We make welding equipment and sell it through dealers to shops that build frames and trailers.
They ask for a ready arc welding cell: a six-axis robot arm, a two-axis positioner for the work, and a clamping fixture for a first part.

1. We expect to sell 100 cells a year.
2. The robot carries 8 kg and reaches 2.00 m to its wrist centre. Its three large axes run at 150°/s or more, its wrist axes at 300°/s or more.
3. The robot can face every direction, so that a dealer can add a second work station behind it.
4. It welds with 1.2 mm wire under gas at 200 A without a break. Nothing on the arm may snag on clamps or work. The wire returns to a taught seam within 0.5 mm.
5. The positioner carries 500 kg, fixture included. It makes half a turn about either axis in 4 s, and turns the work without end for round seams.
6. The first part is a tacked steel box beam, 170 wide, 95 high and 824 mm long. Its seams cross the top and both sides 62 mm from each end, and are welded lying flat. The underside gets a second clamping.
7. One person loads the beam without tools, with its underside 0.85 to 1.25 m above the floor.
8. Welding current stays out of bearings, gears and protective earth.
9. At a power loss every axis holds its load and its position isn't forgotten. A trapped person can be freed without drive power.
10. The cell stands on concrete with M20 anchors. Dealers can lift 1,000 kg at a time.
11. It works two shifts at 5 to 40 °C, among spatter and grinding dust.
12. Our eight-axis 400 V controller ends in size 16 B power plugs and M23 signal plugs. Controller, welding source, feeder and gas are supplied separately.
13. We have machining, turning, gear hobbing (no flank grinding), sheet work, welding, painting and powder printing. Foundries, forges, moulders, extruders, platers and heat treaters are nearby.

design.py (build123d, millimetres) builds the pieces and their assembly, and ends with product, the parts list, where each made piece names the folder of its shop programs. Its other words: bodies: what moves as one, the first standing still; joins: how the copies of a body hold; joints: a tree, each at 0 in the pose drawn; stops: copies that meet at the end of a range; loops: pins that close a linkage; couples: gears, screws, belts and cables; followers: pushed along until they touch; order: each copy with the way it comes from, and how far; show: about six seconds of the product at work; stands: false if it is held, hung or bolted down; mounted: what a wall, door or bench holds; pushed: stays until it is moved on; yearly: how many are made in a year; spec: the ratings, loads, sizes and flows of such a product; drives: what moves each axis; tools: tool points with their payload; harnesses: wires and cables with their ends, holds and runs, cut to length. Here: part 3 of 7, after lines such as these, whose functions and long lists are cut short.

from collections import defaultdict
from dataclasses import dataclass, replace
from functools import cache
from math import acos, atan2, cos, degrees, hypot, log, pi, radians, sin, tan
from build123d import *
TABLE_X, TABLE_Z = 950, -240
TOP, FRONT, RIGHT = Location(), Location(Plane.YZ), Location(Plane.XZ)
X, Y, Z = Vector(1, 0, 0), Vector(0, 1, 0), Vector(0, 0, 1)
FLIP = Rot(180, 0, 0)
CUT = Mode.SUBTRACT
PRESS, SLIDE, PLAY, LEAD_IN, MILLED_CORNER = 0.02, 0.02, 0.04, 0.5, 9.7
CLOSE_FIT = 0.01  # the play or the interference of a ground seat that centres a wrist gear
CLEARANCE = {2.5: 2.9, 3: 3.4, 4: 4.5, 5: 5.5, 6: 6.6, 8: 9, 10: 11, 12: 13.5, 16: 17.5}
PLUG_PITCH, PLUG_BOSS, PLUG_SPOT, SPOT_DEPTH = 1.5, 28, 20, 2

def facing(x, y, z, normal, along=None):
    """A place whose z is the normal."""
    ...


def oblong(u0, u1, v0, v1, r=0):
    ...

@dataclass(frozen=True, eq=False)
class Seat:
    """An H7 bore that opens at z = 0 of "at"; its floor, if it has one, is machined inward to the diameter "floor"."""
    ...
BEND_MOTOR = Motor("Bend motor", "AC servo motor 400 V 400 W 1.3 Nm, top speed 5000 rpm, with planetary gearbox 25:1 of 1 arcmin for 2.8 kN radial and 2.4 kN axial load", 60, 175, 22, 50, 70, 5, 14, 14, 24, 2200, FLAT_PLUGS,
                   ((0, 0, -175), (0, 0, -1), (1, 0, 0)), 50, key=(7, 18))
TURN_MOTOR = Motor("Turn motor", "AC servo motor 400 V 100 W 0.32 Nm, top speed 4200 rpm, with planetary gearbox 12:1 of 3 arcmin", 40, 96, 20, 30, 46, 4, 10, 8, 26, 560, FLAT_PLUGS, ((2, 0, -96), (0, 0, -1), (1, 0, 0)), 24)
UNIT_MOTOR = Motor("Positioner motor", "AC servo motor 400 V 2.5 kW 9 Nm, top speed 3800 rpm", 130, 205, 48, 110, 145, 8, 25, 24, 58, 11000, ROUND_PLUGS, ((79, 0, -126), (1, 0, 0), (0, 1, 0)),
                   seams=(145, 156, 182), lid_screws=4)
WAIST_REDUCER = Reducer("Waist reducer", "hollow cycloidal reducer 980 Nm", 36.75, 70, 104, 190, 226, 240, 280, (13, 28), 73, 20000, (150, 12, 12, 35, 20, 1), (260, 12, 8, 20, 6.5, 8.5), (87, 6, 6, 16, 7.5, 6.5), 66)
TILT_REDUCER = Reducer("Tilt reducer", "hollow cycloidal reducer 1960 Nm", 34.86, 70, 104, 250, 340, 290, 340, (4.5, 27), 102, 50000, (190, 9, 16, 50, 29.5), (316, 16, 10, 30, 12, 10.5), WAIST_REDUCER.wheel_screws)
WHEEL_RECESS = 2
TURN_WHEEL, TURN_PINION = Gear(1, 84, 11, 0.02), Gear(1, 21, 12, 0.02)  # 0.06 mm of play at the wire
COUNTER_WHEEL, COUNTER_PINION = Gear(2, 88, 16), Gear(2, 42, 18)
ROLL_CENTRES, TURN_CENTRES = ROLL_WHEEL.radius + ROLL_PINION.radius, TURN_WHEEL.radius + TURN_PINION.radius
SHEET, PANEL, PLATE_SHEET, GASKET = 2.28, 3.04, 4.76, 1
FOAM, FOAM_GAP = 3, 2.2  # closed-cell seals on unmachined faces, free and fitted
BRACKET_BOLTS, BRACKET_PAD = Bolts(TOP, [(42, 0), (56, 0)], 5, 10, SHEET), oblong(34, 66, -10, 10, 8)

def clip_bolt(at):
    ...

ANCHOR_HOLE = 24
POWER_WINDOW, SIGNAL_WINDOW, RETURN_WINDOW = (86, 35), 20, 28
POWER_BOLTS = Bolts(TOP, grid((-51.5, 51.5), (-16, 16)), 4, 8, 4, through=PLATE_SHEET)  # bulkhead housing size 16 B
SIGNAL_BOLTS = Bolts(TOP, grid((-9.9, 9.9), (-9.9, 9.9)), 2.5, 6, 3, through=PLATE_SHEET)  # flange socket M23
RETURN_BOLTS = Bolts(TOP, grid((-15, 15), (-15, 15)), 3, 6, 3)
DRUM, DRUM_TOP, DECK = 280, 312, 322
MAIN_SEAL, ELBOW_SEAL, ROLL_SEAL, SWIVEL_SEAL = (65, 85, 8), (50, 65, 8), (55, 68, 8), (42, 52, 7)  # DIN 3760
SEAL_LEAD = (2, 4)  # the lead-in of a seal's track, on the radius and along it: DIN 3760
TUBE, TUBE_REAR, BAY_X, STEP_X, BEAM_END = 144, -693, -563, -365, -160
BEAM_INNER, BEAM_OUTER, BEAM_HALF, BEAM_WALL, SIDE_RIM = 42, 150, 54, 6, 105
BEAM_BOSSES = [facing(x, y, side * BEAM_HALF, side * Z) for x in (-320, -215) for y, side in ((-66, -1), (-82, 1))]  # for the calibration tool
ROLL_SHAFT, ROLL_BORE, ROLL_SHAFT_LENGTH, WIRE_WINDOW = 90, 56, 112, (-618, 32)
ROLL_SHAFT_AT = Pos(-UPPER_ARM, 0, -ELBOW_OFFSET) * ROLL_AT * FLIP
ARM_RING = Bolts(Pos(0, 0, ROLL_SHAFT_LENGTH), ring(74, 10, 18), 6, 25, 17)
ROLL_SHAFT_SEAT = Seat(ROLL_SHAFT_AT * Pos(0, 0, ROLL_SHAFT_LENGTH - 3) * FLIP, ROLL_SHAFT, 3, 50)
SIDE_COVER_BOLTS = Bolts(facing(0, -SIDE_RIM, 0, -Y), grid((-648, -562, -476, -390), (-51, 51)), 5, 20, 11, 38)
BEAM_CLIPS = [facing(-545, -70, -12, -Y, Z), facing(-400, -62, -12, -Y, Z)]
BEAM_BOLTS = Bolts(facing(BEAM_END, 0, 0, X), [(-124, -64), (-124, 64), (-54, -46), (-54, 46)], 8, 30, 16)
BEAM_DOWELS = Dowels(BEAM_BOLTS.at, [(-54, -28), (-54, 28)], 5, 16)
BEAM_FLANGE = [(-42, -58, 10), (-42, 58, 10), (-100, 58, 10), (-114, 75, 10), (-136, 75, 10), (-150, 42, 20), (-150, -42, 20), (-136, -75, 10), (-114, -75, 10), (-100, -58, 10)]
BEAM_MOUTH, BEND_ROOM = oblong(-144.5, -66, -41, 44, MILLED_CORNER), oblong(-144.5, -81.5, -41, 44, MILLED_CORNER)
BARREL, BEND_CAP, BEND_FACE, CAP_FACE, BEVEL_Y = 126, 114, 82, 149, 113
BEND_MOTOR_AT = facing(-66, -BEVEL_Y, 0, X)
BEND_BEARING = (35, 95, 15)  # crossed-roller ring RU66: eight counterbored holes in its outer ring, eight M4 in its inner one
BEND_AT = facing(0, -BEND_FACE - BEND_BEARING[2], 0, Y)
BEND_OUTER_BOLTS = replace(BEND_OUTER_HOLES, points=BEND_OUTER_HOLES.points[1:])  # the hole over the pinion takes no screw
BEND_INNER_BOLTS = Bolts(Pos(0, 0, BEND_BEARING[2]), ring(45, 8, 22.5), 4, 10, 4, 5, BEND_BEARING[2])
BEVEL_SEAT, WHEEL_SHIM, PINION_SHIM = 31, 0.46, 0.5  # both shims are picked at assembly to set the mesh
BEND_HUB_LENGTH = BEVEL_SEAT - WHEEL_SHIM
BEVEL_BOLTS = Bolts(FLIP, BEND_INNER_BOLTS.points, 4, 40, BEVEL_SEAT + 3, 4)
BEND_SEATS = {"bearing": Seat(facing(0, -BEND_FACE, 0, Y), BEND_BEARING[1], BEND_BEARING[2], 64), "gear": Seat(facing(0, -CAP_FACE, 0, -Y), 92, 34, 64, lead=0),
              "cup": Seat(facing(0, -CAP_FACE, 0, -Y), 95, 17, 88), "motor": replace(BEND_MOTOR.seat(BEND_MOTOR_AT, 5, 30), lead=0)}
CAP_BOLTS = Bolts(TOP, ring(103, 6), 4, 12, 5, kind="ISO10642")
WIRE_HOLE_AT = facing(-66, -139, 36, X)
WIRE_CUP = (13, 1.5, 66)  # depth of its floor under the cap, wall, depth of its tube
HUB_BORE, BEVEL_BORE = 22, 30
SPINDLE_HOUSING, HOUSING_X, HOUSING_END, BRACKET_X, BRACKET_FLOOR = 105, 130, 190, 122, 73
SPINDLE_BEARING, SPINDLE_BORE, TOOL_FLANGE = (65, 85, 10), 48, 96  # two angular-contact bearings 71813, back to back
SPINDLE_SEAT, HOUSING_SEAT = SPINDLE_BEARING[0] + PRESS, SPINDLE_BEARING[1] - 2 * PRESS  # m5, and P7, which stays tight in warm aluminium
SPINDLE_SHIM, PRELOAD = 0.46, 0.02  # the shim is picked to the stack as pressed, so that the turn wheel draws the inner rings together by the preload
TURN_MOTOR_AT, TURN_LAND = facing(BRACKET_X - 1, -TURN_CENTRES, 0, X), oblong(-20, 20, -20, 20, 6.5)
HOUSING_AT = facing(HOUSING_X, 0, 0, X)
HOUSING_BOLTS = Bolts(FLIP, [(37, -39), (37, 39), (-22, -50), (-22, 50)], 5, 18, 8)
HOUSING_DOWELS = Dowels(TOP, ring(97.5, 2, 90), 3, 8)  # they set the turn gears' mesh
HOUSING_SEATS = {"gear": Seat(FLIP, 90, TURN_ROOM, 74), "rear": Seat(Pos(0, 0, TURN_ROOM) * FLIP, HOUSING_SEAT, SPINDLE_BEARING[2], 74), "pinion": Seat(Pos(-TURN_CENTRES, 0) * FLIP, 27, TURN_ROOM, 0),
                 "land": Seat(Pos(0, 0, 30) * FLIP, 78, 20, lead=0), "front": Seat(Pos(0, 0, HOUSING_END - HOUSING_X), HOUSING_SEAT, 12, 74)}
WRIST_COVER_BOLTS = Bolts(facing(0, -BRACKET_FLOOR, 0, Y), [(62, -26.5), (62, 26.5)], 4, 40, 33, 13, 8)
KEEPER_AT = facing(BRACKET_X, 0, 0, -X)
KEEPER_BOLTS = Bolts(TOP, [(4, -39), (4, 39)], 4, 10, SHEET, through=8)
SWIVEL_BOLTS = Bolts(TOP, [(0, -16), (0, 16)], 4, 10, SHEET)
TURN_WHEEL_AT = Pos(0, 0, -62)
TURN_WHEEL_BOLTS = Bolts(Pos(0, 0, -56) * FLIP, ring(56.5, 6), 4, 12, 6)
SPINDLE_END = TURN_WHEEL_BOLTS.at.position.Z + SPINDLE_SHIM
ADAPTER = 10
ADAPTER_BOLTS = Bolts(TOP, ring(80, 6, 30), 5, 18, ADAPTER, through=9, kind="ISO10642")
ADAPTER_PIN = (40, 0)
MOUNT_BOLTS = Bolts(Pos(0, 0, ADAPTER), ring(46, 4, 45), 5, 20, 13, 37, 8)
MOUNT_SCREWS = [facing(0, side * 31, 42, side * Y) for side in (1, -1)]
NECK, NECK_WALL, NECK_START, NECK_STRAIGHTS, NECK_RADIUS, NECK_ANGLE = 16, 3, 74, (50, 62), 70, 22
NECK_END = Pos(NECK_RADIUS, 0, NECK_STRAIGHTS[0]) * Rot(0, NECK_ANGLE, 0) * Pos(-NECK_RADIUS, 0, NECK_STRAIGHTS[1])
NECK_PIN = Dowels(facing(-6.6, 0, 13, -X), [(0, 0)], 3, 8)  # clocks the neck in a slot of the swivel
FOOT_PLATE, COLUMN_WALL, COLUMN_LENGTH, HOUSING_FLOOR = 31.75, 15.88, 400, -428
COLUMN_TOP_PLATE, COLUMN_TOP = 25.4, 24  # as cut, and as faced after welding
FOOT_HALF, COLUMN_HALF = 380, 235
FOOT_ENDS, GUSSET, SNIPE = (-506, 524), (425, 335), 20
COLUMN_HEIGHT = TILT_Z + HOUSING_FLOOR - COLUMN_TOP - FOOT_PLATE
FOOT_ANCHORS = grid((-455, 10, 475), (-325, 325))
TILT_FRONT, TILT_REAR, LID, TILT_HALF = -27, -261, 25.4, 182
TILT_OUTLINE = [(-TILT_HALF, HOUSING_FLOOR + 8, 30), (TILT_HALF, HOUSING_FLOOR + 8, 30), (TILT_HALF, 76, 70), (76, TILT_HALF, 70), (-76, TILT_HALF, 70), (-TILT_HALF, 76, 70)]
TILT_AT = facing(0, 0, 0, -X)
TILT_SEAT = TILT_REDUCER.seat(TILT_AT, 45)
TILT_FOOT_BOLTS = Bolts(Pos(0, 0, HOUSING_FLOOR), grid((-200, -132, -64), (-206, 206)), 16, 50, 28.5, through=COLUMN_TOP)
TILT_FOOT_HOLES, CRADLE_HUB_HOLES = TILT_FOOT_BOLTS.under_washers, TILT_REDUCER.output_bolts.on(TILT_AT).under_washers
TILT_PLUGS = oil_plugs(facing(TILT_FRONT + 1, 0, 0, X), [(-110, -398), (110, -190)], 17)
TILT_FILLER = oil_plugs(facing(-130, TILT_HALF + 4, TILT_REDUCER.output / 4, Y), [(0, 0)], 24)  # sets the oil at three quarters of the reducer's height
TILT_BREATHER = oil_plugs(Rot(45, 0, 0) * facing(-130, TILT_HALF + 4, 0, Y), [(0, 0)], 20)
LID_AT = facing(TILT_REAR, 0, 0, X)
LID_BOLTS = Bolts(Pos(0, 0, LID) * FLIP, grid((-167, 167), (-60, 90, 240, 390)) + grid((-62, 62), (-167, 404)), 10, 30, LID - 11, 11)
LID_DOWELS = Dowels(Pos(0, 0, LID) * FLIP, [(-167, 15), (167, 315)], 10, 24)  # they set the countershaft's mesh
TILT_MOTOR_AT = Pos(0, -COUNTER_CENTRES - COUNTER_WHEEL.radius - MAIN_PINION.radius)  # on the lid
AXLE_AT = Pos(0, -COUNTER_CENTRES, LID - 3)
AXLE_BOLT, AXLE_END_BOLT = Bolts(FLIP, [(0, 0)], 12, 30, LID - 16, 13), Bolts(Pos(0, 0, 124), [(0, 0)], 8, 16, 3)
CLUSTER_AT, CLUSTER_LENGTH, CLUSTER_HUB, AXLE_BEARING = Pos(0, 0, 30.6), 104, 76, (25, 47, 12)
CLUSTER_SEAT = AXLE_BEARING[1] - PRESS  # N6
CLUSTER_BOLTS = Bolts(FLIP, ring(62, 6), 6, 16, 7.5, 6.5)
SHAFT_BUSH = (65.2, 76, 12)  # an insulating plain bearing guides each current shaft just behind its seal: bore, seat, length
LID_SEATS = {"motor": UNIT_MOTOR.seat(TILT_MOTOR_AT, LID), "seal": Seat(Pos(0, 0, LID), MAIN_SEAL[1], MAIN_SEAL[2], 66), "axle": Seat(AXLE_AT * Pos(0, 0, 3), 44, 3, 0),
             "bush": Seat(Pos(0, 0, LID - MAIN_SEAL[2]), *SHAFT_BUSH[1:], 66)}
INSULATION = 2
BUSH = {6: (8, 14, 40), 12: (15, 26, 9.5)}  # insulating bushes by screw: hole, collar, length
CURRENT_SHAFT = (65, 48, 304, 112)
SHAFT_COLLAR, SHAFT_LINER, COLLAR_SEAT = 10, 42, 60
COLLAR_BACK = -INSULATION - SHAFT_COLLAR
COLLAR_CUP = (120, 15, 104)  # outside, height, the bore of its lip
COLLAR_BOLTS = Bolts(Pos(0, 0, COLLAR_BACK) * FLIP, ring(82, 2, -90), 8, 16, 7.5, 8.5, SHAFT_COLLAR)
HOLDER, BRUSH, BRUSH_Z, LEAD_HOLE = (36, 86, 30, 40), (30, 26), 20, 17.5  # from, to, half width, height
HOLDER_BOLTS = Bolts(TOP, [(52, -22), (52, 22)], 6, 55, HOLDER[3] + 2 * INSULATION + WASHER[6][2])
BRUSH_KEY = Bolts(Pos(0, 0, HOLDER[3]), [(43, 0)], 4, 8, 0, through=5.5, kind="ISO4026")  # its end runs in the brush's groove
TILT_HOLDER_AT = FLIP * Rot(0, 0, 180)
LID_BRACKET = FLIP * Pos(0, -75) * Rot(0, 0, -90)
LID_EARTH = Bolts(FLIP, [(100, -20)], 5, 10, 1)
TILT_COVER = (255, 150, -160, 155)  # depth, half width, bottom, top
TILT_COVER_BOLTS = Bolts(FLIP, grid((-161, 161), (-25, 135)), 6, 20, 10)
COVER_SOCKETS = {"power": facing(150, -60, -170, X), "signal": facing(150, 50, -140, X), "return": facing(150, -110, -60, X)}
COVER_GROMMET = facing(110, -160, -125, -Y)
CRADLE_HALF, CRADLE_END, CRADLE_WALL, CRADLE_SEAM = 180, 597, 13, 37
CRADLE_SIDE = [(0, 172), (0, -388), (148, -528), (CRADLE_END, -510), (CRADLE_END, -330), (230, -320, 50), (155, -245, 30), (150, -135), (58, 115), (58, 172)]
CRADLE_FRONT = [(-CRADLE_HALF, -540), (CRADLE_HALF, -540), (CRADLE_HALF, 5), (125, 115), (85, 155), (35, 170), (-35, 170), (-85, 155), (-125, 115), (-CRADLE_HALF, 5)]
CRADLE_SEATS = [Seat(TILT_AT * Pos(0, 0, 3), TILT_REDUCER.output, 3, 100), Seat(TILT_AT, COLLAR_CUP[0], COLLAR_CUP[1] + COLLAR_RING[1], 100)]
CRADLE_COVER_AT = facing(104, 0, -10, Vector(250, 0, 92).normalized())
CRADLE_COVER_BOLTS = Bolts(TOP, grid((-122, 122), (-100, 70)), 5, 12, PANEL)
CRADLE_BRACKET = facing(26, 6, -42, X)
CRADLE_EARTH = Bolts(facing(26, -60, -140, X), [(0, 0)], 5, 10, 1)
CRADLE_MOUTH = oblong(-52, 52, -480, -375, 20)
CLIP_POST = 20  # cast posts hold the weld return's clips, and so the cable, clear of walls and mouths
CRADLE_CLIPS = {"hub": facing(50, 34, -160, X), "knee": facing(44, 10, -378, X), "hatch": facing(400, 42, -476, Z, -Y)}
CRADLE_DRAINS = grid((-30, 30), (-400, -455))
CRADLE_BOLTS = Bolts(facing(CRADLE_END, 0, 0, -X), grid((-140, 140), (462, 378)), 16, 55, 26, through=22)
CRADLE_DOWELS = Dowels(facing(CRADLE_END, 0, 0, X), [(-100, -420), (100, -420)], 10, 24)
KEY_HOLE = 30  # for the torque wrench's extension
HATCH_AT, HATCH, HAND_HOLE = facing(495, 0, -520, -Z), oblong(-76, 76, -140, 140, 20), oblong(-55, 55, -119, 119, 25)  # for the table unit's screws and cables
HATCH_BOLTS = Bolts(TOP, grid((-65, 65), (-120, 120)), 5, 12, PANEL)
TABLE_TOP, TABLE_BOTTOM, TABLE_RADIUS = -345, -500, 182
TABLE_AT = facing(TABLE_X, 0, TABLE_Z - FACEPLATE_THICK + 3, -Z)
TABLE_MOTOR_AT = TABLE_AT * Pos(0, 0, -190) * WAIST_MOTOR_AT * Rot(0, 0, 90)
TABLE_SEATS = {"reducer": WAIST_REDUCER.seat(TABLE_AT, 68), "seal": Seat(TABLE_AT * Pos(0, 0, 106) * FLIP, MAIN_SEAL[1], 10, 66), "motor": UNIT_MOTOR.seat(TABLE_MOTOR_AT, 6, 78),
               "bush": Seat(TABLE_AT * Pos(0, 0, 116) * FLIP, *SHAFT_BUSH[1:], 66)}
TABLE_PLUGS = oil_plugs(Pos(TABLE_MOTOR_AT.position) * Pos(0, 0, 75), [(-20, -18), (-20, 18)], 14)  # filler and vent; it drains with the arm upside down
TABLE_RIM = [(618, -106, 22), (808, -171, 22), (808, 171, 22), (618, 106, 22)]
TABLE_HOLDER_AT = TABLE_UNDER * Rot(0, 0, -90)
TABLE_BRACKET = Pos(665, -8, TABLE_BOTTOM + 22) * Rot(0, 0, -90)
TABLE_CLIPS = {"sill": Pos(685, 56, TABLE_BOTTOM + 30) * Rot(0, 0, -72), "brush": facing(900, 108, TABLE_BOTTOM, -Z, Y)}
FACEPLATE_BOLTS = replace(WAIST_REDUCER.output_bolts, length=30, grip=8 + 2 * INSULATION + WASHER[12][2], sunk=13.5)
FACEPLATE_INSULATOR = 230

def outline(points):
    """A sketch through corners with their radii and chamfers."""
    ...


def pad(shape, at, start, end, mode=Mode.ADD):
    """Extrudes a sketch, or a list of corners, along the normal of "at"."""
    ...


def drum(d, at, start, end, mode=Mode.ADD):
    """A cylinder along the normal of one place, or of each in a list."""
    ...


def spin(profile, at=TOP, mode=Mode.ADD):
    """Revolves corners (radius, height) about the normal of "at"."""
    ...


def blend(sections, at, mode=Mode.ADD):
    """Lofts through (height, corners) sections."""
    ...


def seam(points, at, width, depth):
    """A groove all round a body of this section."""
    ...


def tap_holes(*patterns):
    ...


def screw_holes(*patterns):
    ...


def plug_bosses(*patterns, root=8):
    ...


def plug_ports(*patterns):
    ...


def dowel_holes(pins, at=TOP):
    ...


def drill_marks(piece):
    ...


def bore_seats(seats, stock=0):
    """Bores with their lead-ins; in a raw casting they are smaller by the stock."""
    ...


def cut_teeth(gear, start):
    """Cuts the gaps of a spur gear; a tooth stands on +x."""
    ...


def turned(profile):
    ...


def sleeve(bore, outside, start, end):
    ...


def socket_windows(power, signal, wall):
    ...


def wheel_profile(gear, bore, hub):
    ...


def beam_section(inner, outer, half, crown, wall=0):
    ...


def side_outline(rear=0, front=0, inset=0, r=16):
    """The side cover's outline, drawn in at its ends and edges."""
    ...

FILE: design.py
def upper_arm_casting(stock=0):
    with BuildPart() as arm:
        spin([(0, TUBE_REAR), (TUBE / 2, TUBE_REAR, 3), (TUBE / 2, -530, 100), (56, -440), (0, -440)], FRONT)
        pad([(BAY_X, 90), (BAY_X, -10, 60), (-470, -44), (-400, -44), (-400, 90)], TOP, -90, 90, CUT)  # the open bay
        blend([(x, beam_section(inner, SIDE_RIM - 12, 58, 0)) for x, inner in ((-672, 40), (BAY_X, 40), (-470, 43), (STEP_X - 12, BEAM_INNER - 1))], FRONT)
        pad(side_outline(), RIGHT, SIDE_RIM - 14, SIDE_RIM + stock)
        pad(beam_section(BEAM_INNER, SIDE_RIM - 1, BEAM_HALF, 0), FRONT, STEP_X - 14, STEP_X)
        pad(beam_section(BEAM_INNER, BEAM_OUTER, BEAM_HALF, 32), FRONT, STEP_X, BEAM_END - 10)
        pad(BEAM_FLANGE, FRONT, BEAM_END - 26, BEAM_END + stock)
        pad(beam_section(BEAM_INNER, BEAM_OUTER + 0.5, BEAM_HALF, 26, BEAM_WALL), FRONT, STEP_X + 8, BEAM_END - 20, CUT)
        pad(BEAM_MOUTH, FRONT, BEAM_END - 21, BEAM_END + 5, CUT)
        pad(oblong(-97, -52, -44, 44, 8), FRONT, STEP_X - 20, STEP_X + 12, CUT)
        with BuildPart(mode=Mode.PRIVATE) as room:
            pad(oblong(-664, STEP_X - 14, -51, 51, 10), RIGHT, 53, SIDE_RIM + 5)
            drum(TUBE - 4, FRONT, TUBE_REAR, BAY_X - 1, CUT)
            drum(112, FRONT, BAY_X - 5, -462, CUT)
            drum(15, SIDE_COVER_BOLTS.places, -60, 6, CUT)
            drum(16, BEAM_CLIPS, -25, 0, CUT)
        add(room.part, mode=CUT)
        spin([(0, BAY_X), (50, BAY_X, 4), (47, -500), (40, -420), (0, -420)], FRONT, CUT)  # scoop round the ring of screws
        drum(124, FRONT, TUBE_REAR - 1, BAY_X - 20, CUT)
        drum(54, FRONT, BAY_X - 25, BAY_X + 1, CUT)
        pad(oblong(WIRE_WINDOW[0] - 16, WIRE_WINDOW[0] + 30, -16, 16, 12), RIGHT, 50, 80, CUT)
        drum(16, BEAM_BOSSES, -3, 6)
        bore_seats([ROLL_SHAFT_SEAT], stock)
    return arm.part


def make_upper_arm():
    with BuildPart() as arm:
        add(upper_arm_casting())
        screw_holes(ARM_RING.on(ROLL_SHAFT_AT))
        tap_holes(SIDE_COVER_BOLTS, BEAM_BOLTS, *[clip_bolt(at) for at in BEAM_CLIPS])
        dowel_holes(BEAM_DOWELS)
        drill_marks("Upper arm")
    return arm.part


def side_cover_casting(stock=0):
    with BuildPart() as cover:
        pad(side_outline(), RIGHT, SIDE_RIM - stock, SIDE_RIM + 14)
        blend([(SIDE_RIM + 14, side_outline()), (BEAM_OUTER - 10, side_outline(8, 1, 4, 18)), (BEAM_OUTER + 2, side_outline(30, 8, 20, 18))], RIGHT)
        with BuildPart(mode=Mode.PRIVATE) as room:
            blend([(SIDE_RIM - 5, side_outline(5, 5, 5, 12)), (BEAM_OUTER - 12, side_outline(13, 6, 9, 14)), (BEAM_OUTER - 2, side_outline(32, 12, 22, 14))], RIGHT)
            drum(18, SIDE_COVER_BOLTS.places, -6, 50, CUT)
        add(room.part, mode=CUT)
    return cover.part


def make_side_cover():
    with BuildPart() as cover:
        add(side_cover_casting())
        screw_holes(SIDE_COVER_BOLTS)
    return cover.part


def make_side_gasket():
    with BuildPart() as gasket:
        pad(side_outline(), TOP, 0, GASKET)
        pad(side_outline(8, 8, 8, 10), TOP, 0, GASKET, CUT)
        for u, v in SIDE_COVER_BOLTS.points:
            with BuildPart(mode=Mode.PRIVATE) as tab:
                pad(oblong(u - 8, u + 8, 0.84 * v, 2 * v, 7), TOP, 0, GASKET)
                pad(side_outline(), TOP, 0, GASKET, Mode.INTERSECT)
            add(tab.part)
        screw_holes(replace(SIDE_COVER_BOLTS, at=TOP))
    return gasket.part


# ---------------------------------------------------------------- wrist

def bend_housing_casting(stock=0):
    with BuildPart() as housing:
        spin([(0, BEND_FACE), (BARREL / 2, BEND_FACE, 3), (BARREL / 2, 112, 2), (BEND_CAP / 2 + 1, 117, 2), (BEND_CAP / 2, CAP_FACE), (BEND_CAP / 2, CAP_FACE + stock), (0, CAP_FACE + stock)], RIGHT)
        blend([(x, beam_section(inner, CAP_FACE - 0.5, half, 12)) for x, inner, half in ((BEAM_END + 8, 43, 55), (-130, 43, 55), (-92, BEND_FACE - 5, 51), (-66, BEND_FACE + 1, 49), (-25, BEND_FACE + 1, 47))], FRONT)
        pad(BEAM_FLANGE, FRONT, BEAM_END - stock, BEAM_END + BEAM_BOLTS.grip)
        pad(oblong(-110, 4 - BEND_FACE, -48, 48, 12), FRONT, -96, -60)
        drum(BARREL - 8, RIGHT, BEND_FACE - stock, BEND_FACE + 5)
        blend([(BEAM_END - 5, BEAM_MOUTH), (-125, BEAM_MOUTH), (-98, BEND_ROOM), (-66 - stock, BEND_ROOM)], FRONT, CUT)
        drum(68, RIGHT, 90, 125, CUT)
        drum(33, BEND_MOTOR_AT, -5, 42, CUT)
        pad(oblong(-47, -28, -11, 11, 3), RIGHT, 90, 105, CUT)
        for side in (-1, 1):  # room for the inner screws
            pad(oblong(-62, -30, side * 38, side * 70, 8), FRONT, BEAM_END + BEAM_BOLTS.grip, -90, CUT)
        bore_seats(BEND_SEATS.values(), stock)
    return housing.part


def make_bend_housing():
    with BuildPart() as housing:
        add(bend_housing_casting())
        screw_holes(BEAM_BOLTS)
        dowel_holes(BEAM_DOWELS)
        drum(10, WIRE_HOLE_AT, 0, 48, CUT)
        tap_holes(BEND_MOTOR.bolts.on(BEND_MOTOR_AT), BEND_OUTER_BOLTS.on(BEND_AT), CAP_BOLTS.on(BEND_SEATS["gear"].at))
        drill_marks("Bend housing")
    return housing.part


BEND_CAP_RECESS = Seat(Pos(0, 0, -2) * FLIP, 86, 4, 0)
BEND_CAP_SPIGOT = BEND_SEATS["cup"].d / 2 - PLAY
BEND_CAP_PROFILE = [(0, -2), (BEND_CAP_SPIGOT, -2, -LEAD_IN), (BEND_CAP_SPIGOT, 0), (BEND_CAP / 2, 0), (BEND_CAP / 2, 5, -LEAD_IN), (0, 5)]


def make_bend_cap():
    with BuildPart() as cap:
        spin(BEND_CAP_PROFILE)
        bore_seats([BEND_CAP_RECESS])
        screw_holes(CAP_BOLTS)
    return cap.part


HUB_SEATS = ((BEVEL_BORE + CLOSE_FIT, -BEVEL_SEAT - 3, -BEND_HUB_LENGTH), (BEND_BEARING[0] + CLOSE_FIT, 0, 17.7))  # k5, for wheel and bearing: diameter, from, to


def bend_hub_profile(stock=0):
    (wheel_seat, low, under), (bearing_seat, over, high) = HUB_SEATS
    return [(HUB_BORE / 2, low, -2), (wheel_seat / 2 + stock, low, -LEAD_IN), (wheel_seat / 2 + stock, under), (27, under, -LEAD_IN), (27, over, -LEAD_IN),
            (bearing_seat / 2 + stock, over), (bearing_seat / 2 + stock, high, -LEAD_IN), (HUB_BORE / 2, high, -1)]


def make_bend_hub():
    with BuildPart() as hub:
        spin(bend_hub_profile())
        screw_holes(replace(BEVEL_BOLTS, sunk=0))
    return hub.part


def shim_ring(bore, outside, thickness, bolts):
    with BuildPart() as shim:
        spin(oblong(bore / 2, outside / 2, 0, thickness))
        drum(CLEARANCE[bolts.m], [Pos(*p) for p in bolts.points], 0, thickness, CUT)
    return shim.part


def make_wheel_shim():
    return shim_ring(BEVEL_BORE + 0.2, 54, WHEEL_SHIM, BEVEL_BOLTS)


def make_wire_cup():
    """Parts a dry room for the coil of the turn motor's wires from the bevel gears, and lines the hub; the bend cap holds it down on a shoulder above the wheel's teeth."""
    seat, (floor, wall, depth) = BEND_SEATS["cup"], WIRE_CUP
    rim, tube, top, here = seat.d / 2 + 2 * PRESS, HUB_BORE / 2 - 0.4, BEND_CAP_PROFILE[0][1], seat.at.inverse()
    with BuildPart() as cup:
        spin([(rim - wall, top), (rim, top), (rim, -seat.depth, -LEAD_IN), (rim - wall, -seat.depth), (rim - wall, -floor), (tube, -floor, 4), (tube, -depth),
              (tube - wall, -depth), (tube - wall, wall - floor, 4 + wall), (rim - wall, wall - floor, 5)])
        with BuildPart(mode=Mode.PRIVATE) as window:
            drum(12, here * WIRE_HOLE_AT, 0, 56)
            drum(2 * seat.d, TOP, wall - floor, 0, Mode.INTERSECT)
        add(window.part, mode=CUT)
    return cup.part


def housing_flange(side):
    """The round flange with four lugs that the wrist bracket and the spindle housing share, and an outline at its side."""
    with BuildSketch() as flange:
        Circle(SPINDLE_HOUSING / 2)
        add(outline(side))
        with Locations(*HOUSING_BOLTS.points):
            Circle(6.5)
    return flange.sketch


TURN_WALL = HOUSING_X - TURN_MOTOR_AT.position.X
BRACKET_SEATS = {"hub": Seat(facing(0, -BEND_FACE, 0, -Y), BEND_BEARING[0], 3, 0), "motor": Seat(HOUSING_AT * Pos(-TURN_CENTRES, 0), TURN_MOTOR.spigot, TURN_WALL + 3),
                 "swivel": Seat(HOUSING_AT, SWIVEL_SEAL[1], HOUSING_X - BRACKET_X)}
TURN_MOTOR_BOLTS = replace(TURN_MOTOR.bolts, through=TURN_WALL).on(TURN_MOTOR_AT)
BRACKET_BACK = facing(0, 1 - BEND_FACE, 0, -Y)


def wrist_bracket_casting(stock=0):
    with BuildPart() as bracket:
        drum(100, BRACKET_BACK, -19, stock)
        pad([(0, -50), (BRACKET_X, -43), (BRACKET_X, 43), (0, 50)], BRACKET_BACK, -19, stock)
        for side in (-1, 1):
            pad([(0, -70), (0, -62), (70, -34, 40), (BRACKET_X, -32), (BRACKET_X, -70)], TOP, side * 35, side * 42)
            pad(oblong(26, 100, side * 28, side * 56, 6), BRACKET_BACK, -4, 4, CUT)  # clears the bend housing at the ends of the range
        pad(oblong(-55, BRACKET_X, -35, 35), RIGHT, 50, BRACKET_FLOOR, CUT)
        pad(housing_flange([(-20, -48), (-20, 48), (1 - BEND_FACE, 44, 8), (1 - BEND_FACE, -44, 8)]), FRONT, BRACKET_X, HOUSING_X + stock)
        drum(56, RIGHT, BRACKET_FLOOR + 2, BEND_FACE + stock)
        pad(oblong(22, BRACKET_X, -19, 19), RIGHT, 50, BRACKET_FLOOR + 2.5, CUT)  # room under the motor
        pad(TURN_LAND, TURN_MOTOR_AT, -stock, 2)
        bore_seats(BRACKET_SEATS.values(), stock)
    return bracket.part


def make_wrist_bracket():
    with BuildPart() as bracket:
        add(wrist_bracket_casting())
        drum(10, RIGHT, BRACKET_FLOOR, BEND_FACE, CUT)
        screw_holes(BEND_INNER_BOLTS.on(BEND_AT), HOUSING_BOLTS.on(HOUSING_AT))
        tap_holes(TURN_MOTOR_BOLTS, WRIST_COVER_BOLTS, KEEPER_BOLTS.on(KEEPER_AT))
        dowel_holes(HOUSING_DOWELS, HOUSING_AT)
        drill_marks("Wrist bracket")
    return bracket.part

def spindle_housing_casting(stock=0):
    length = HOUSING_END - HOUSING_X
    with BuildPart() as housing:
        spin([(0, 10), (SPINDLE_HOUSING / 2 - 0.5, 10), (SPINDLE_HOUSING / 2 - 2, length, 2), (0, length)])
        pad(housing_flange(oblong(-75, -30, -23, 23, 8)), TOP, -stock, 17)
        pad(oblong(-70, -30, -18, 18, 16), TOP, 10, 24)
        bore_seats(HOUSING_SEATS.values(), stock)
    return housing.part


def make_spindle_housing():
    with BuildPart() as housing:
        add(spindle_housing_casting())
        tap_holes(HOUSING_BOLTS)
        dowel_holes(HOUSING_DOWELS)
        drill_marks("Spindle housing")
    return housing.part


def wrist_hood(end, rim, thickness=2.5):
    plan = lambda wall: [(wall - 39, wall - 34, 30 - wall), (end, wall - 34), (end, 34 - wall), (wall - 39, 34 - wall, 30 - wall)]
    with BuildPart() as shell:
        pad(plan(0), RIGHT, 28, rim)
        fillet(shell.edges().group_by(Axis.Y)[-1].sort_by(Axis.X)[:-1], 4)
        pad(plan(thickness), RIGHT, 28 + thickness, rim, CUT)
    return shell.part


def wrist_edge(start, stop):
    """A band along the wrist cover's edge, between two distances from the bracket's floor and wall."""
    with BuildPart() as band:
        add(wrist_hood(BRACKET_X - stop, BRACKET_FLOOR - stop, 4))
        pad(oblong(-50, BRACKET_X - start, -40, 40), RIGHT, 0, BRACKET_FLOOR - start, CUT)
    return band.part


def make_wrist_cover():
    """It stands on its two screw bosses, which set the squeeze of the foam strip on its edge."""
    with BuildPart() as cover:
        add(wrist_hood(BRACKET_X - FOAM_GAP, BRACKET_FLOOR - FOAM_GAP))
        add(wrist_edge(FOAM_GAP + 2, FOAM_GAP))
        for start, end in ((-28, 28), (50, 108)):
            pad(oblong(start, end, -13, 13, 12), RIGHT, 26.5, 29)
        drum(11.5, WRIST_COVER_BOLTS.places, FOAM_GAP, 43)
        drum(9.5, WRIST_COVER_BOLTS.places, 0, FOAM_GAP)
        screw_holes(WRIST_COVER_BOLTS)
    return cover.part


SPINDLE_PROFILE = [(SPINDLE_BORE / 2, SPINDLE_END, -LEAD_IN), (SPINDLE_SEAT / 2, SPINDLE_END, -LEAD_IN), (SPINDLE_SEAT / 2, -12), (35, -12), (35, -9), (TOOL_FLANGE / 2, -9, -LEAD_IN),
                   (TOOL_FLANGE / 2, 0, -LEAD_IN), (30 - PLAY / 2, 0), (30 - PLAY / 2, 1.8, -LEAD_IN), (SPINDLE_BORE / 2, 1.8, -LEAD_IN)]


def make_spindle():
    with BuildPart() as spindle:
        spin(SPINDLE_PROFILE)
        tap_holes(ADAPTER_BOLTS, TURN_WHEEL_BOLTS)
        drum(5, Pos(*ADAPTER_PIN), -9, 0, CUT)
        drill_marks("Spindle")
    return spindle.part


def make_spindle_shim():
    return shim_ring(SPINDLE_BORE, SPINDLE_BEARING[0] - 0.5, SPINDLE_SHIM, TURN_WHEEL_BOLTS)


TURN_WHEEL_PILOT, TURN_WHEEL_RIM = SPINDLE_SEAT + CLOSE_FIT, 12 + PRELOAD
TURN_WHEEL_PROFILE = [(SPINDLE_BORE / 2, 0), (TURN_WHEEL.tip, 0), (TURN_WHEEL.tip, TURN_WHEEL.width), (35, TURN_WHEEL.width), (35, TURN_WHEEL_RIM),
                      (TURN_WHEEL_PILOT / 2, TURN_WHEEL_RIM, -LEAD_IN), (TURN_WHEEL_PILOT / 2, 6), (SPINDLE_BORE / 2, 6)]


def make_turn_wheel():
    with BuildPart() as piece:
        spin(TURN_WHEEL_PROFILE)
        screw_holes(TURN_WHEEL_BOLTS.on(TURN_WHEEL_AT.inverse()))
        cut_teeth(TURN_WHEEL, 0)
    return piece.part


def make_keeper_plate():
    """Keeps the torch cable's swivel from turning with the spindle."""
    with BuildPart() as plate:
        pad([(-4, -46, 6), (12, -46, 6), (23, -12, 14), (23, 12, 14), (12, 46, 6), (-4, 46, 6), (-22, 12, 14), (-22, -12, 14)], TOP, 0, SHEET)
        drum(22, TOP, 0, SHEET, CUT)
        screw_holes(KEEPER_BOLTS, SWIVEL_BOLTS)
    return plate.part


# ---------------------------------------------------------------- torch

ADAPTER_PROFILE = [(16, 2), (30, 2), (30, 0, -LEAD_IN), (TOOL_FLANGE / 2, 0, -LEAD_IN), (TOOL_FLANGE / 2, ADAPTER, -1), (16, ADAPTER, -LEAD_IN)]
MOUNT_PROFILE = [(14, ADAPTER, -LEAD_IN), (31, ADAPTER, -1), (31, 60, -1.5), (16.5, 60), (16.5, 70, -LEAD_IN), (14, 70, -LEAD_IN)]
NECK_NUT_PROFILE = [(12, 81), (15, 81, -1), (15, 101, -2), (8.25, 101), (8.25, 97), (11.25, 97), (11.25, 94), (12, 94)]  # M24 x 1.5
NECK_COLLAR_PROFILE = oblong(8.05, 10.75, 92, 97)
NUT_SLEEVE_PROFILE = [(17, 63), (20, 63, -1), (20, 104, -2), (10.25, 104), (10.25, 101), (15.05, 101), (15.05, 80), (17, 80)]
INSULATOR_PROFILE = [(8.1, -44, -LEAD_IN), (14, -44, -1), (14, -22), (11, -22), (11, 0, -1), (NECK / 2, 0), (NECK / 2, -16), (8.1, -16)]  # M22 x 1.5 outside, M16 x 1 inside
NOZZLE_PROFILE = [(11.1, -22), (13, -22), (13, 34), (10.2, 54), (9, 54), (9, 50), (10.25, 34), (10.25, 1), (11, 1), (11, -18), (11.1, -18)]  # M22 x 1.5; it unscrews by hand
DIFFUSER_SHANK, NECK_THREAD = 15, 18
GAS_WAY = (6, 30)  # round the liner, from the diffuser's end to its gas holes: diameter, depth
DIFFUSER_PROFILE = [(2.5, -DIFFUSER_SHANK), (6, -DIFFUSER_SHANK, -1), (6, 0), (9, 0), (9, 3), (7.5, 3), (7.5, 32, -1), (3, 32), (3, 22), (2.5, 22)]  # M12 outside, M6 inside; its flange locks the insulator
TIP_PROFILE = [(0.7, 24), (3, 24, -LEAD_IN), (3, 32), (4, 32), (4, 46), (2.5, 52), (0.7, 52)]  # contact tip M6 x 28 for wire of 1.2
DIFFUSER_RELIEF, TIP_RELIEF = (9.4, 0, 4.15), (4.6, 32, 2.15)  # the threads run out in grooves, so that both shoulders seat: diameter, shoulder, width
GAS_HOLES = [Rot(0, 0, 90 * k) * facing(7.5, 0, 12, X) for k in range(4)]
SLEEVE_FLATS, DIFFUSER_FLATS, TIP_FLATS = (36, 88, 104), (13, 22, 32), (7, 38, 52)  # for spanners: across, from, to


def cut_flats(across, start, end, turn=0):
    for side in (-1, 1):
        pad(oblong(-across, across, side * across / 2, side * across), Rot(0, 0, turn), start, end, CUT)


def cut_relief(d, shoulder, width):
    spin(oblong(d / 2, d, shoulder - width, shoulder), mode=CUT)


def make_torch_adapter():
    with BuildPart() as adapter:
        spin(ADAPTER_PROFILE)
        screw_holes(ADAPTER_BOLTS)
        tap_holes(MOUNT_BOLTS)
        drum(5.1, Pos(*ADAPTER_PIN), 0, ADAPTER, CUT)
    return adapter.part


def make_torch_mount():
    with BuildPart() as mount:
        spin(MOUNT_PROFILE)
        screw_holes(MOUNT_BOLTS)
        drum(6, MOUNT_SCREWS, -20, 0, CUT)
    return mount.part


def neck_line(before=0, beyond=0):
    start, end = ((NECK_END * Pos(0, 0, z)).position for z in (-NECK_STRAIGHTS[1], beyond))
    with BuildLine(Plane.XZ) as line:
        Line((0, -before), (0, NECK_STRAIGHTS[0]))
        JernArc((0, NECK_STRAIGHTS[0]), (0, 1), NECK_RADIUS, -NECK_ANGLE)
        Line((start.X, start.Z), (end.X, end.Z))
    return line.wire()


def make_torch_neck():
    with BuildPart() as neck:
        with BuildSketch():
            Circle(NECK / 2)
            Circle(NECK / 2 - NECK_WALL, mode=CUT)
        sweep(path=neck_line())
        drum(12, NECK_END, -NECK_THREAD, 0, CUT)
        dowel_holes(NECK_PIN)
    return neck.part


def make_nut_sleeve():
    """Insulates the nut and the swivel's end, from the mount to the neck's sleeve."""
    with BuildPart() as piece:
        spin(NUT_SLEEVE_PROFILE)
        cut_flats(*SLEEVE_FLATS)
    return piece.part


def make_neck_nut():
    return turned(NECK_NUT_PROFILE)


def make_neck_collar():
    return turned(NECK_COLLAR_PROFILE)


def make_nozzle_insulator():
    return turned(INSULATOR_PROFILE)


def make_gas_nozzle():
    return turned(NOZZLE_PROFILE)


def make_gas_diffuser():
    with BuildPart() as diffuser:
        spin(DIFFUSER_PROFILE)
        cut_relief(*DIFFUSER_RELIEF)
        drum(2, GAS_HOLES, -6, 0, CUT)
        drum(GAS_WAY[0], TOP, -DIFFUSER_SHANK, GAS_WAY[1] - DIFFUSER_SHANK, CUT)
        cut_flats(*DIFFUSER_FLATS)
    return diffuser.part


def make_contact_tip():
    with BuildPart() as tip:
        spin(TIP_PROFILE)
        cut_relief(*TIP_RELIEF)
        cut_flats(*TIP_FLATS)
    return tip.part


# ---------------------------------------------------------------- positioner: column

def plate(points, thickness):
    with BuildPart() as piece:
        pad(points, TOP, 0, thickness)
    return piece.part


def make_foot_plate():
    with BuildPart() as foot:
        pad(oblong(*FOOT_ENDS, -FOOT_HALF, FOOT_HALF, -25), TOP, 0, FOOT_PLATE)
        drum(ANCHOR_HOLE, [Pos(*p) for p in FOOT_ANCHORS], 0, FOOT_PLATE, CUT)
        pad(oblong(70 - COLUMN_LENGTH, -70, 70 - COLUMN_HALF, COLUMN_HALF - 70, 50), TOP, 0, FOOT_PLATE, CUT)
    return foot.part


def make_column_side():
    return plate(oblong(-COLUMN_LENGTH, 0, 0, COLUMN_HEIGHT), COLUMN_WALL)


def make_column_wall():
    return plate(oblong(COLUMN_WALL - COLUMN_HALF, COLUMN_HALF - COLUMN_WALL, 0, COLUMN_HEIGHT), COLUMN_WALL)


def make_gusset():
    return plate([(0, 0, -SNIPE), (GUSSET[0], 0), (GUSSET[0], 6), (6, GUSSET[1]), (0, GUSSET[1])], COLUMN_WALL)


def make_column_top():
    with BuildPart() as top:
        pad(oblong(6 - COLUMN_LENGTH, -6, 6 - COLUMN_HALF, COLUMN_HALF - 6, -10), TOP, -COLUMN_TOP, 0)
        tap_holes(replace(TILT_FOOT_BOLTS, at=TOP))
    return top.part


# ---------------------------------------------------------------- positioner: tilt unit

def tilt_room(wall):
    half, corner, floor = TILT_HALF - wall, 76 - 0.4 * wall, HOUSING_FLOOR + 8 + wall
    return [(-half, floor, 30), (half, floor, 30), (half, corner, 60), (corner, half, 60), (-corner, half, 60), (-half, corner, 60)]


def tilt_housing_casting(stock=0):
    rear = TILT_REAR + LID
    with BuildPart() as housing:
        pad(TILT_OUTLINE, FRONT, rear - stock, TILT_FRONT)
        pad([(-228, HOUSING_FLOOR - stock), (228, HOUSING_FLOOR - stock), (228, HOUSING_FLOOR + 46, 30), (-228, HOUSING_FLOOR + 46, 30)], FRONT, rear + 4, TILT_FRONT - 8)
        pad(tilt_room(-4), FRONT, -76, -60)  # a band all round
        for side in (-1, 1):  # gussets and pads on the flanks
            pad([(side * (TILT_HALF - 5), HOUSING_FLOOR + 40), (side * (TILT_HALF + 26), HOUSING_FLOOR + 40), (side * (TILT_HALF - 5), HOUSING_FLOOR + 160)], FRONT, TILT_FRONT - 18, TILT_FRONT - 8)
            for start, end in ((-185, -100), (-30, 44)):
                pad(oblong(-52, -32, start, end, 4), RIGHT, side * (TILT_HALF - 5), side * (TILT_HALF + 6))
        plug_bosses(TILT_PLUGS, TILT_FILLER, TILT_BREATHER, root=14)
        pad(tilt_room(14), FRONT, rear + 26, TILT_FRONT - 16, CUT)
        pad(tilt_room(30), FRONT, rear - 5, rear + 30, CUT)
        y, z = TILT_PLUGS.points[0]
        pad(oblong(y - 8, y + 8, z - 7, z + 18, 7), FRONT, rear - 5, rear + 30, CUT)  # a notch in the lid's flange, in line with the drain
        drum(346, TILT_SEAT.at, -TILT_SEAT.depth, stock)
        drum(34, TILT_FOOT_HOLES.places, TILT_FOOT_HOLES.grip + SPOT_DEPTH, 50, CUT)
        bore_seats([TILT_SEAT], stock)
    return housing.part


def make_tilt_housing():
    with BuildPart() as housing:
        add(tilt_housing_casting())
        screw_holes(TILT_FOOT_HOLES)
        tap_holes(TILT_REDUCER.case_bolts.on(TILT_AT), LID_BOLTS.on(LID_AT))
        plug_ports(TILT_PLUGS, TILT_FILLER, TILT_BREATHER)
        dowel_holes(LID_DOWELS, LID_AT)
        drill_marks("Tilt housing")
    return housing.part


LID_TAPS = (UNIT_MOTOR.bolts.on(TILT_MOTOR_AT), TILT_COVER_BOLTS, HOLDER_BOLTS.on(TILT_HOLDER_AT), BRACKET_BOLTS.on(LID_BRACKET), LID_EARTH)


def make_tilt_lid():
    with BuildPart() as lid:
        pad(TILT_OUTLINE, TOP, 0, LID)
        drum(70, TOP, 0, LID, CUT)
        bore_seats(LID_SEATS.values())
        screw_holes(LID_BOLTS, AXLE_BOLT.on(AXLE_AT))
        tap_holes(*LID_TAPS)
        dowel_holes(LID_DOWELS)
    return lid.part


AXLE_PROFILE = [(0, 0), (22 - PLAY / 2, 0, -LEAD_IN), (22 - PLAY / 2, 12, -1), (15.5, 12), (15.5, CLUSTER_AT.position.Z), (AXLE_BEARING[0] / 2, CLUSTER_AT.position.Z), (AXLE_BEARING[0] / 2, 124, -LEAD_IN), (0, 124)]
AXLE_WASHER_PROFILE = [(4.5, 0), (15.5, 0), (15.5, 3, -LEAD_IN), (4.5, 3)]
FRONT_BEARING_Z = 124 - AXLE_BEARING[2] - CLUSTER_AT.position.Z
CLUSTER_PROFILE = [(CLUSTER_SEAT / 2, 0, -LEAD_IN), ((CLUSTER_HUB - PLAY) / 2, 0, -LEAD_IN), ((CLUSTER_HUB - PLAY) / 2, CLUSTER_LENGTH - COUNTER_PINION.width), (COUNTER_PINION.tip, CLUSTER_LENGTH - COUNTER_PINION.width),
                   (COUNTER_PINION.tip, CLUSTER_LENGTH), (CLUSTER_SEAT / 2, CLUSTER_LENGTH, -LEAD_IN), (CLUSTER_SEAT / 2, FRONT_BEARING_Z), (20.5, FRONT_BEARING_Z),
                   (20.5, AXLE_BEARING[2]), (CLUSTER_SEAT / 2, AXLE_BEARING[2])]
COUNTER_WHEEL_AT = Pos(0, 0, WHEEL_RECESS) * FLIP


def make_counter_axle():
    with BuildPart() as axle:
        spin(AXLE_PROFILE)
        tap_holes(AXLE_BOLT, AXLE_END_BOLT)
    return axle.part


def make_axle_washer():
    return turned(AXLE_WASHER_PROFILE)


def make_counter_pinion():
    with BuildPart() as piece:
        spin(CLUSTER_PROFILE)
        tap_holes(CLUSTER_BOLTS)
        cut_teeth(COUNTER_PINION, CLUSTER_LENGTH - COUNTER_PINION.width)
    return piece.part


def make_counter_wheel():
    with BuildPart() as piece:
        spin(wheel_profile(COUNTER_WHEEL, 42, CLUSTER_HUB))
        screw_holes(CLUSTER_BOLTS.on(COUNTER_WHEEL_AT.inverse()))
        cut_teeth(COUNTER_WHEEL, 0)
    return piece.part


def make_current_shaft():
    """Leads the welding current past the reducer's bearings; the one on the tilt axis also guides the table motor's wires."""
    outside, bore, length, _ = CURRENT_SHAFT
    return turned([(bore / 2, COLLAR_BACK), (COLLAR_SEAT / 2, COLLAR_BACK), (COLLAR_SEAT / 2, -INSULATION), (outside / 2, -INSULATION),
                   (outside / 2, length - SEAL_LEAD[0] / tan(radians(30))), (outside / 2 - SEAL_LEAD[0], length), (bore / 2, length)])


LINER_ENDS = (COLLAR_BACK - 4, CURRENT_SHAFT[2] + 4)


def make_shaft_liner():
    """Keeps the table motor's wires off the tilt axis's current shaft."""
    return sleeve(SHAFT_LINER, CURRENT_SHAFT[1] - 0.1, *LINER_ENDS)


SHAFT_BUSH_PROFILE = oblong(SHAFT_BUSH[0] / 2, SHAFT_BUSH[1] / 2 + 2 * PRESS, 0, SHAFT_BUSH[2], -LEAD_IN)
COLLAR_BORE, COLLAR_RIM = COLLAR_SEAT / 2 - 2 * PRESS, CURRENT_SHAFT[3] / 2 - 0.05
SHAFT_COLLAR_PROFILE = oblong(COLLAR_BORE, COLLAR_RIM, COLLAR_BACK, -INSULATION, -LEAD_IN)
COLLAR_WASHER_PROFILE = oblong(CURRENT_SHAFT[0] / 2 + 0.05, COLLAR_RIM, -INSULATION, 0)
COLLAR_CUP_PROFILE = [(COLLAR_CUP[2] / 2, -COLLAR_CUP[1]), (COLLAR_CUP[0] / 2 - PLAY, -COLLAR_CUP[1], -LEAD_IN), (COLLAR_CUP[0] / 2 - PLAY, -0.5), (CURRENT_SHAFT[3] / 2, -0.5, -LEAD_IN),
                      (CURRENT_SHAFT[3] / 2, COLLAR_BACK), (COLLAR_CUP[2] / 2, COLLAR_BACK)]
FACEPLATE_INSULATOR_PROFILE = [(CURRENT_SHAFT[3] / 2, -INSULATION), (FACEPLATE_INSULATOR / 2 - PLAY, -INSULATION, -LEAD_IN), (FACEPLATE_INSULATOR / 2 - PLAY, 3), (WAIST_REDUCER.output / 2, 3, -LEAD_IN),
                               (WAIST_REDUCER.output / 2, 0), (CURRENT_SHAFT[3] / 2, 0)]


def make_shaft_bush():
    return turned(SHAFT_BUSH_PROFILE)


def make_collar_washer():
    return turned(COLLAR_WASHER_PROFILE)


def make_collar_cup():
    return turned(COLLAR_CUP_PROFILE)


def make_faceplate_insulator():
    with BuildPart() as disc:
        spin(FACEPLATE_INSULATOR_PROFILE)
        drum(BUSH[12][0], FACEPLATE_BOLTS.places, 0, INSULATION, CUT)
    return disc.part


def make_holder_pad():
    with BuildPart() as piece:
        pad(oblong(HOLDER[0], HOLDER[1], -HOLDER[2], HOLDER[2]), TOP, 0, INSULATION)
        screw_holes(HOLDER_BOLTS)
    return piece.part


def make_shaft_collar():
    with BuildPart() as collar:
        spin(SHAFT_COLLAR_PROFILE)
        tap_holes(COLLAR_BOLTS)
    return collar.part


BRUSH_AT = facing(CURRENT_SHAFT[0] / 2, 0, BRUSH_Z, X)
BRUSH_SPRING = (2.2, 25, 34, 21)  # wire, outside, free and fitted length
BRUSH_SEAT = Seat(facing(HOLDER[0], 0, BRUSH_Z, -X), BRUSH[0], CURRENT_SHAFT[0] / 2 + BRUSH[1] + BRUSH_SPRING[3] - HOLDER[0], 0)


def make_brush_holder():
    with BuildPart() as holder:
        pad(oblong(HOLDER[0], HOLDER[1], -HOLDER[2], HOLDER[2]), TOP, 0, HOLDER[3])
        bore_seats([BRUSH_SEAT])
        drum(BUSH[6][0], HOLDER_BOLTS.places, 0, HOLDER[3], CUT)
        tap_holes(BRUSH_KEY)
        drum(LEAD_HOLE, BRUSH_SEAT.at, HOLDER[0] - HOLDER[1], 0, CUT)
    return holder.part


def make_brush_spring():
    return sleeve(BRUSH_SPRING[1] - 2 * BRUSH_SPRING[0], BRUSH_SPRING[1], 0, BRUSH_SPRING[3])


def hood(depth, half, bottom, top, slope, wall, rim):
    """A collector cover's body: open at z = 0, "depth" high, with a sloped corner toward +x."""
    with BuildPart() as body:
        pad([(wall - half, rim), (half - wall, rim), (half - wall, depth - wall, 38 - wall), (wall - half, depth - wall, 38 - wall)], FRONT, bottom + wall, top - wall)
        pad([(bottom - 1, wall - half), (top - wall, wall - half, 38 - wall), (top - wall, half - wall, 38 - wall), (bottom - 1, half - wall)], TOP, rim - 1, depth + 1, Mode.INTERSECT)
        reach = slope + 1.5 * wall
        pad([(top + 1, depth - reach - 1), (top + 1, depth + 1), (top - reach - 1, depth + 1)], RIGHT, -half - 1, half + 1, CUT)
    return body.part


def tilt_cover_casting(stock=0):
    stand = FLIP * Rot(0, 0, -90)
    with BuildPart() as cover:
        add(stand * hood(*TILT_COVER, 118, 0, -stock))
        drum(28, TILT_COVER_BOLTS.places, -stock, 10)
        add(stand * hood(*TILT_COVER, 118, 5, -10), mode=CUT)
        socket_windows(COVER_SOCKETS["power"], COVER_SOCKETS["signal"], 5)
        drum(RETURN_WINDOW, COVER_SOCKETS["return"], -5, 0, CUT)
        drum(20, COVER_GROMMET, -5, 0, CUT)
    return cover.part


COVER_SOCKET_BOLTS = {name: replace(bolts, through=5).on(COVER_SOCKETS[name]) for name, bolts in (("power", POWER_BOLTS), ("signal", SIGNAL_BOLTS), ("return", RETURN_BOLTS))}


def make_tilt_cover():
    with BuildPart() as cover:
        add(tilt_cover_casting())
        screw_holes(TILT_COVER_BOLTS)
        tap_holes(*COVER_SOCKET_BOLTS.values())
    return cover.part


# ---------------------------------------------------------------- positioner: arm and table unit

def cradle_casting(stock=0):
    w, inner = CRADLE_WALL, CRADLE_HALF - CRADLE_WALL
    side = [(CRADLE_END + stock if x == CRADLE_END else x, *rest) for x, *rest in CRADLE_SIDE]
    with BuildPart() as arm:
        pad(side, RIGHT, -CRADLE_HALF, CRADLE_HALF)
        chamfer([e for e in arm.edges() if abs(e.center().Y) > inner and 140 < e.center().X < CRADLE_END - 1 and -340 < e.center().Z < -135], 8)
        pad(CRADLE_FRONT, FRONT, -1, CRADLE_END + 10, Mode.INTERSECT)
        seam(CRADLE_FRONT, FRONT * Pos(0, 0, CRADLE_SEAM), 3, 1.5)
        drum(300, FRONT, -3, 5)
        pad(HATCH, HATCH_AT, -14, 0)
        with BuildPart(mode=Mode.PRIVATE) as room:
            pad([(26, 118), (26, -205), (w, -225), (w, -382, 20), (153, -515, 20), (CRADLE_END - 26, -498), (CRADLE_END - 26, -343), (224, -333, 60), (142, -250, 40), (137, -137), (44, 118)], RIGHT, -inner, inner)
            pad([(-inner, -540), (inner, -540), (inner, 0), (105, 122), (-105, 122), (-inner, 0)], FRONT, 0, CRADLE_END, Mode.INTERSECT)
            drum(20, CRADLE_COVER_BOLTS.on(CRADLE_COVER_AT).places, -20, 0, CUT)
        add(room.part, mode=CUT)
        drum(224, FRONT, 26, 160, CUT)
        drum(36, CRADLE_HUB_HOLES.places, 20, CRADLE_HUB_HOLES.grip + SPOT_DEPTH)
        drum(CLIP_POST, list(CRADLE_CLIPS.values()), -34, 0)
        drum(CURRENT_SHAFT[3], FRONT, -5, 30, CUT)
        pad(CRADLE_MOUTH, FRONT, CRADLE_END - 30, CRADLE_END + 5, CUT)
        drum(KEY_HOLE, CRADLE_BOLTS.places, CRADLE_END - 150, CRADLE_END + 5, CUT)
        pad(HAND_HOLE, HATCH_AT, -25, 0, CUT)
        bore_seats(CRADLE_SEATS, stock)
    return arm.part


def make_cradle():
    with BuildPart() as arm:
        add(cradle_casting())
        screw_holes(CRADLE_HUB_HOLES, CRADLE_BOLTS)
        dowel_holes(CRADLE_DOWELS)
        drum(9, [FRONT * Pos(*p) for p in CRADLE_DRAINS], 0, 110, CUT)
        tap_holes(CRADLE_COVER_BOLTS.on(CRADLE_COVER_AT), HATCH_BOLTS.on(HATCH_AT), BRACKET_BOLTS.on(CRADLE_BRACKET), CRADLE_EARTH, *map(clip_bolt, CRADLE_CLIPS.values()))
        drill_marks("Cradle")
    return arm.part


def make_cradle_cover():
    with BuildPart() as cover:
        pad([(-134, -128, 20), (134, -128, 20), (134, 85, 20), (105, 132, 20), (-105, 132, 20), (-134, 85, 20)], TOP, 0, PANEL)
        screw_holes(CRADLE_COVER_BOLTS)
    return cover.part


def make_cradle_hatch():
    with BuildPart() as hatch:
        pad(HATCH, TOP, 0, PANEL)
        screw_holes(HATCH_BOLTS)
    return hatch.part


def table_housing_casting(stock=0):
    axis, motor_z = Pos(TABLE_X, 0), TABLE_MOTOR_AT.position.Z
    plan = lambda start, r: [(start, -r), (TABLE_X + r, -r, r - 30), (TABLE_X + r, r, r - 30), (start, r)]
    with BuildPart() as housing:
        pad(plan(CRADLE_END + 8, TABLE_RADIUS - 2), TOP, TABLE_BOTTOM, TABLE_TOP)
        pad(oblong(30, 106, -30, 30, 10), TABLE_HOLDER_AT, -5, stock)
        pad(oblong(-172, 172, TABLE_BOTTOM + 4, TABLE_TOP - 4, 8), FRONT, CRADLE_END - stock, CRADLE_END + 10)
        pad(TABLE_RIM, TOP, TABLE_TOP - 2, TABLE_TOP + 8)
        for x in (742, 780, 845):  # ribs on the flanks
            pad(oblong(x - 5, x + 5, -TABLE_RADIUS - 2, TABLE_RADIUS + 2, 3), TOP, TABLE_BOTTOM + 2, TABLE_TOP - 2)
        pad(plan(CRADLE_END + 22, TABLE_RADIUS - 14), TOP, TABLE_BOTTOM + 14, TABLE_TOP - 12, CUT)
        drum(DRUM, axis, motor_z + 10, TABLE_SEATS["reducer"].at.position.Z + stock)
        pad(oblong(-68, 68, -68, 68, 20), TABLE_MOTOR_AT, -stock, 46)
        drum(104, TABLE_MOTOR_AT, 40, 74)
        pad(BRACKET_PAD, TABLE_BRACKET, -10, 0)
        plug_bosses(TABLE_PLUGS)
        drum(96, TABLE_SEATS["bush"].at, -SHAFT_BUSH[2] - 5, 0)
        drum(CLIP_POST, TABLE_CLIPS["sill"], -20, 0)
        pad(oblong(646, 724, -88, 88, 14), TOP, TABLE_TOP - 20, TABLE_TOP + 12, CUT)
        pad(oblong(-72, 135, -72, 72, 14), TABLE_MOTOR_AT, -110, -80, CUT)
        pad(CRADLE_MOUTH, FRONT, CRADLE_END - 5, CRADLE_END + 25, CUT)
        drum(WAIST_REDUCER.pilot - 8, TABLE_AT, 60, 106, CUT)
        drum(70, axis, TABLE_BOTTOM - 5, TABLE_TOP, CUT)
        drum(80, TABLE_MOTOR_AT, -5, 61, CUT)
        bore_seats(TABLE_SEATS.values(), stock)
    return housing.part
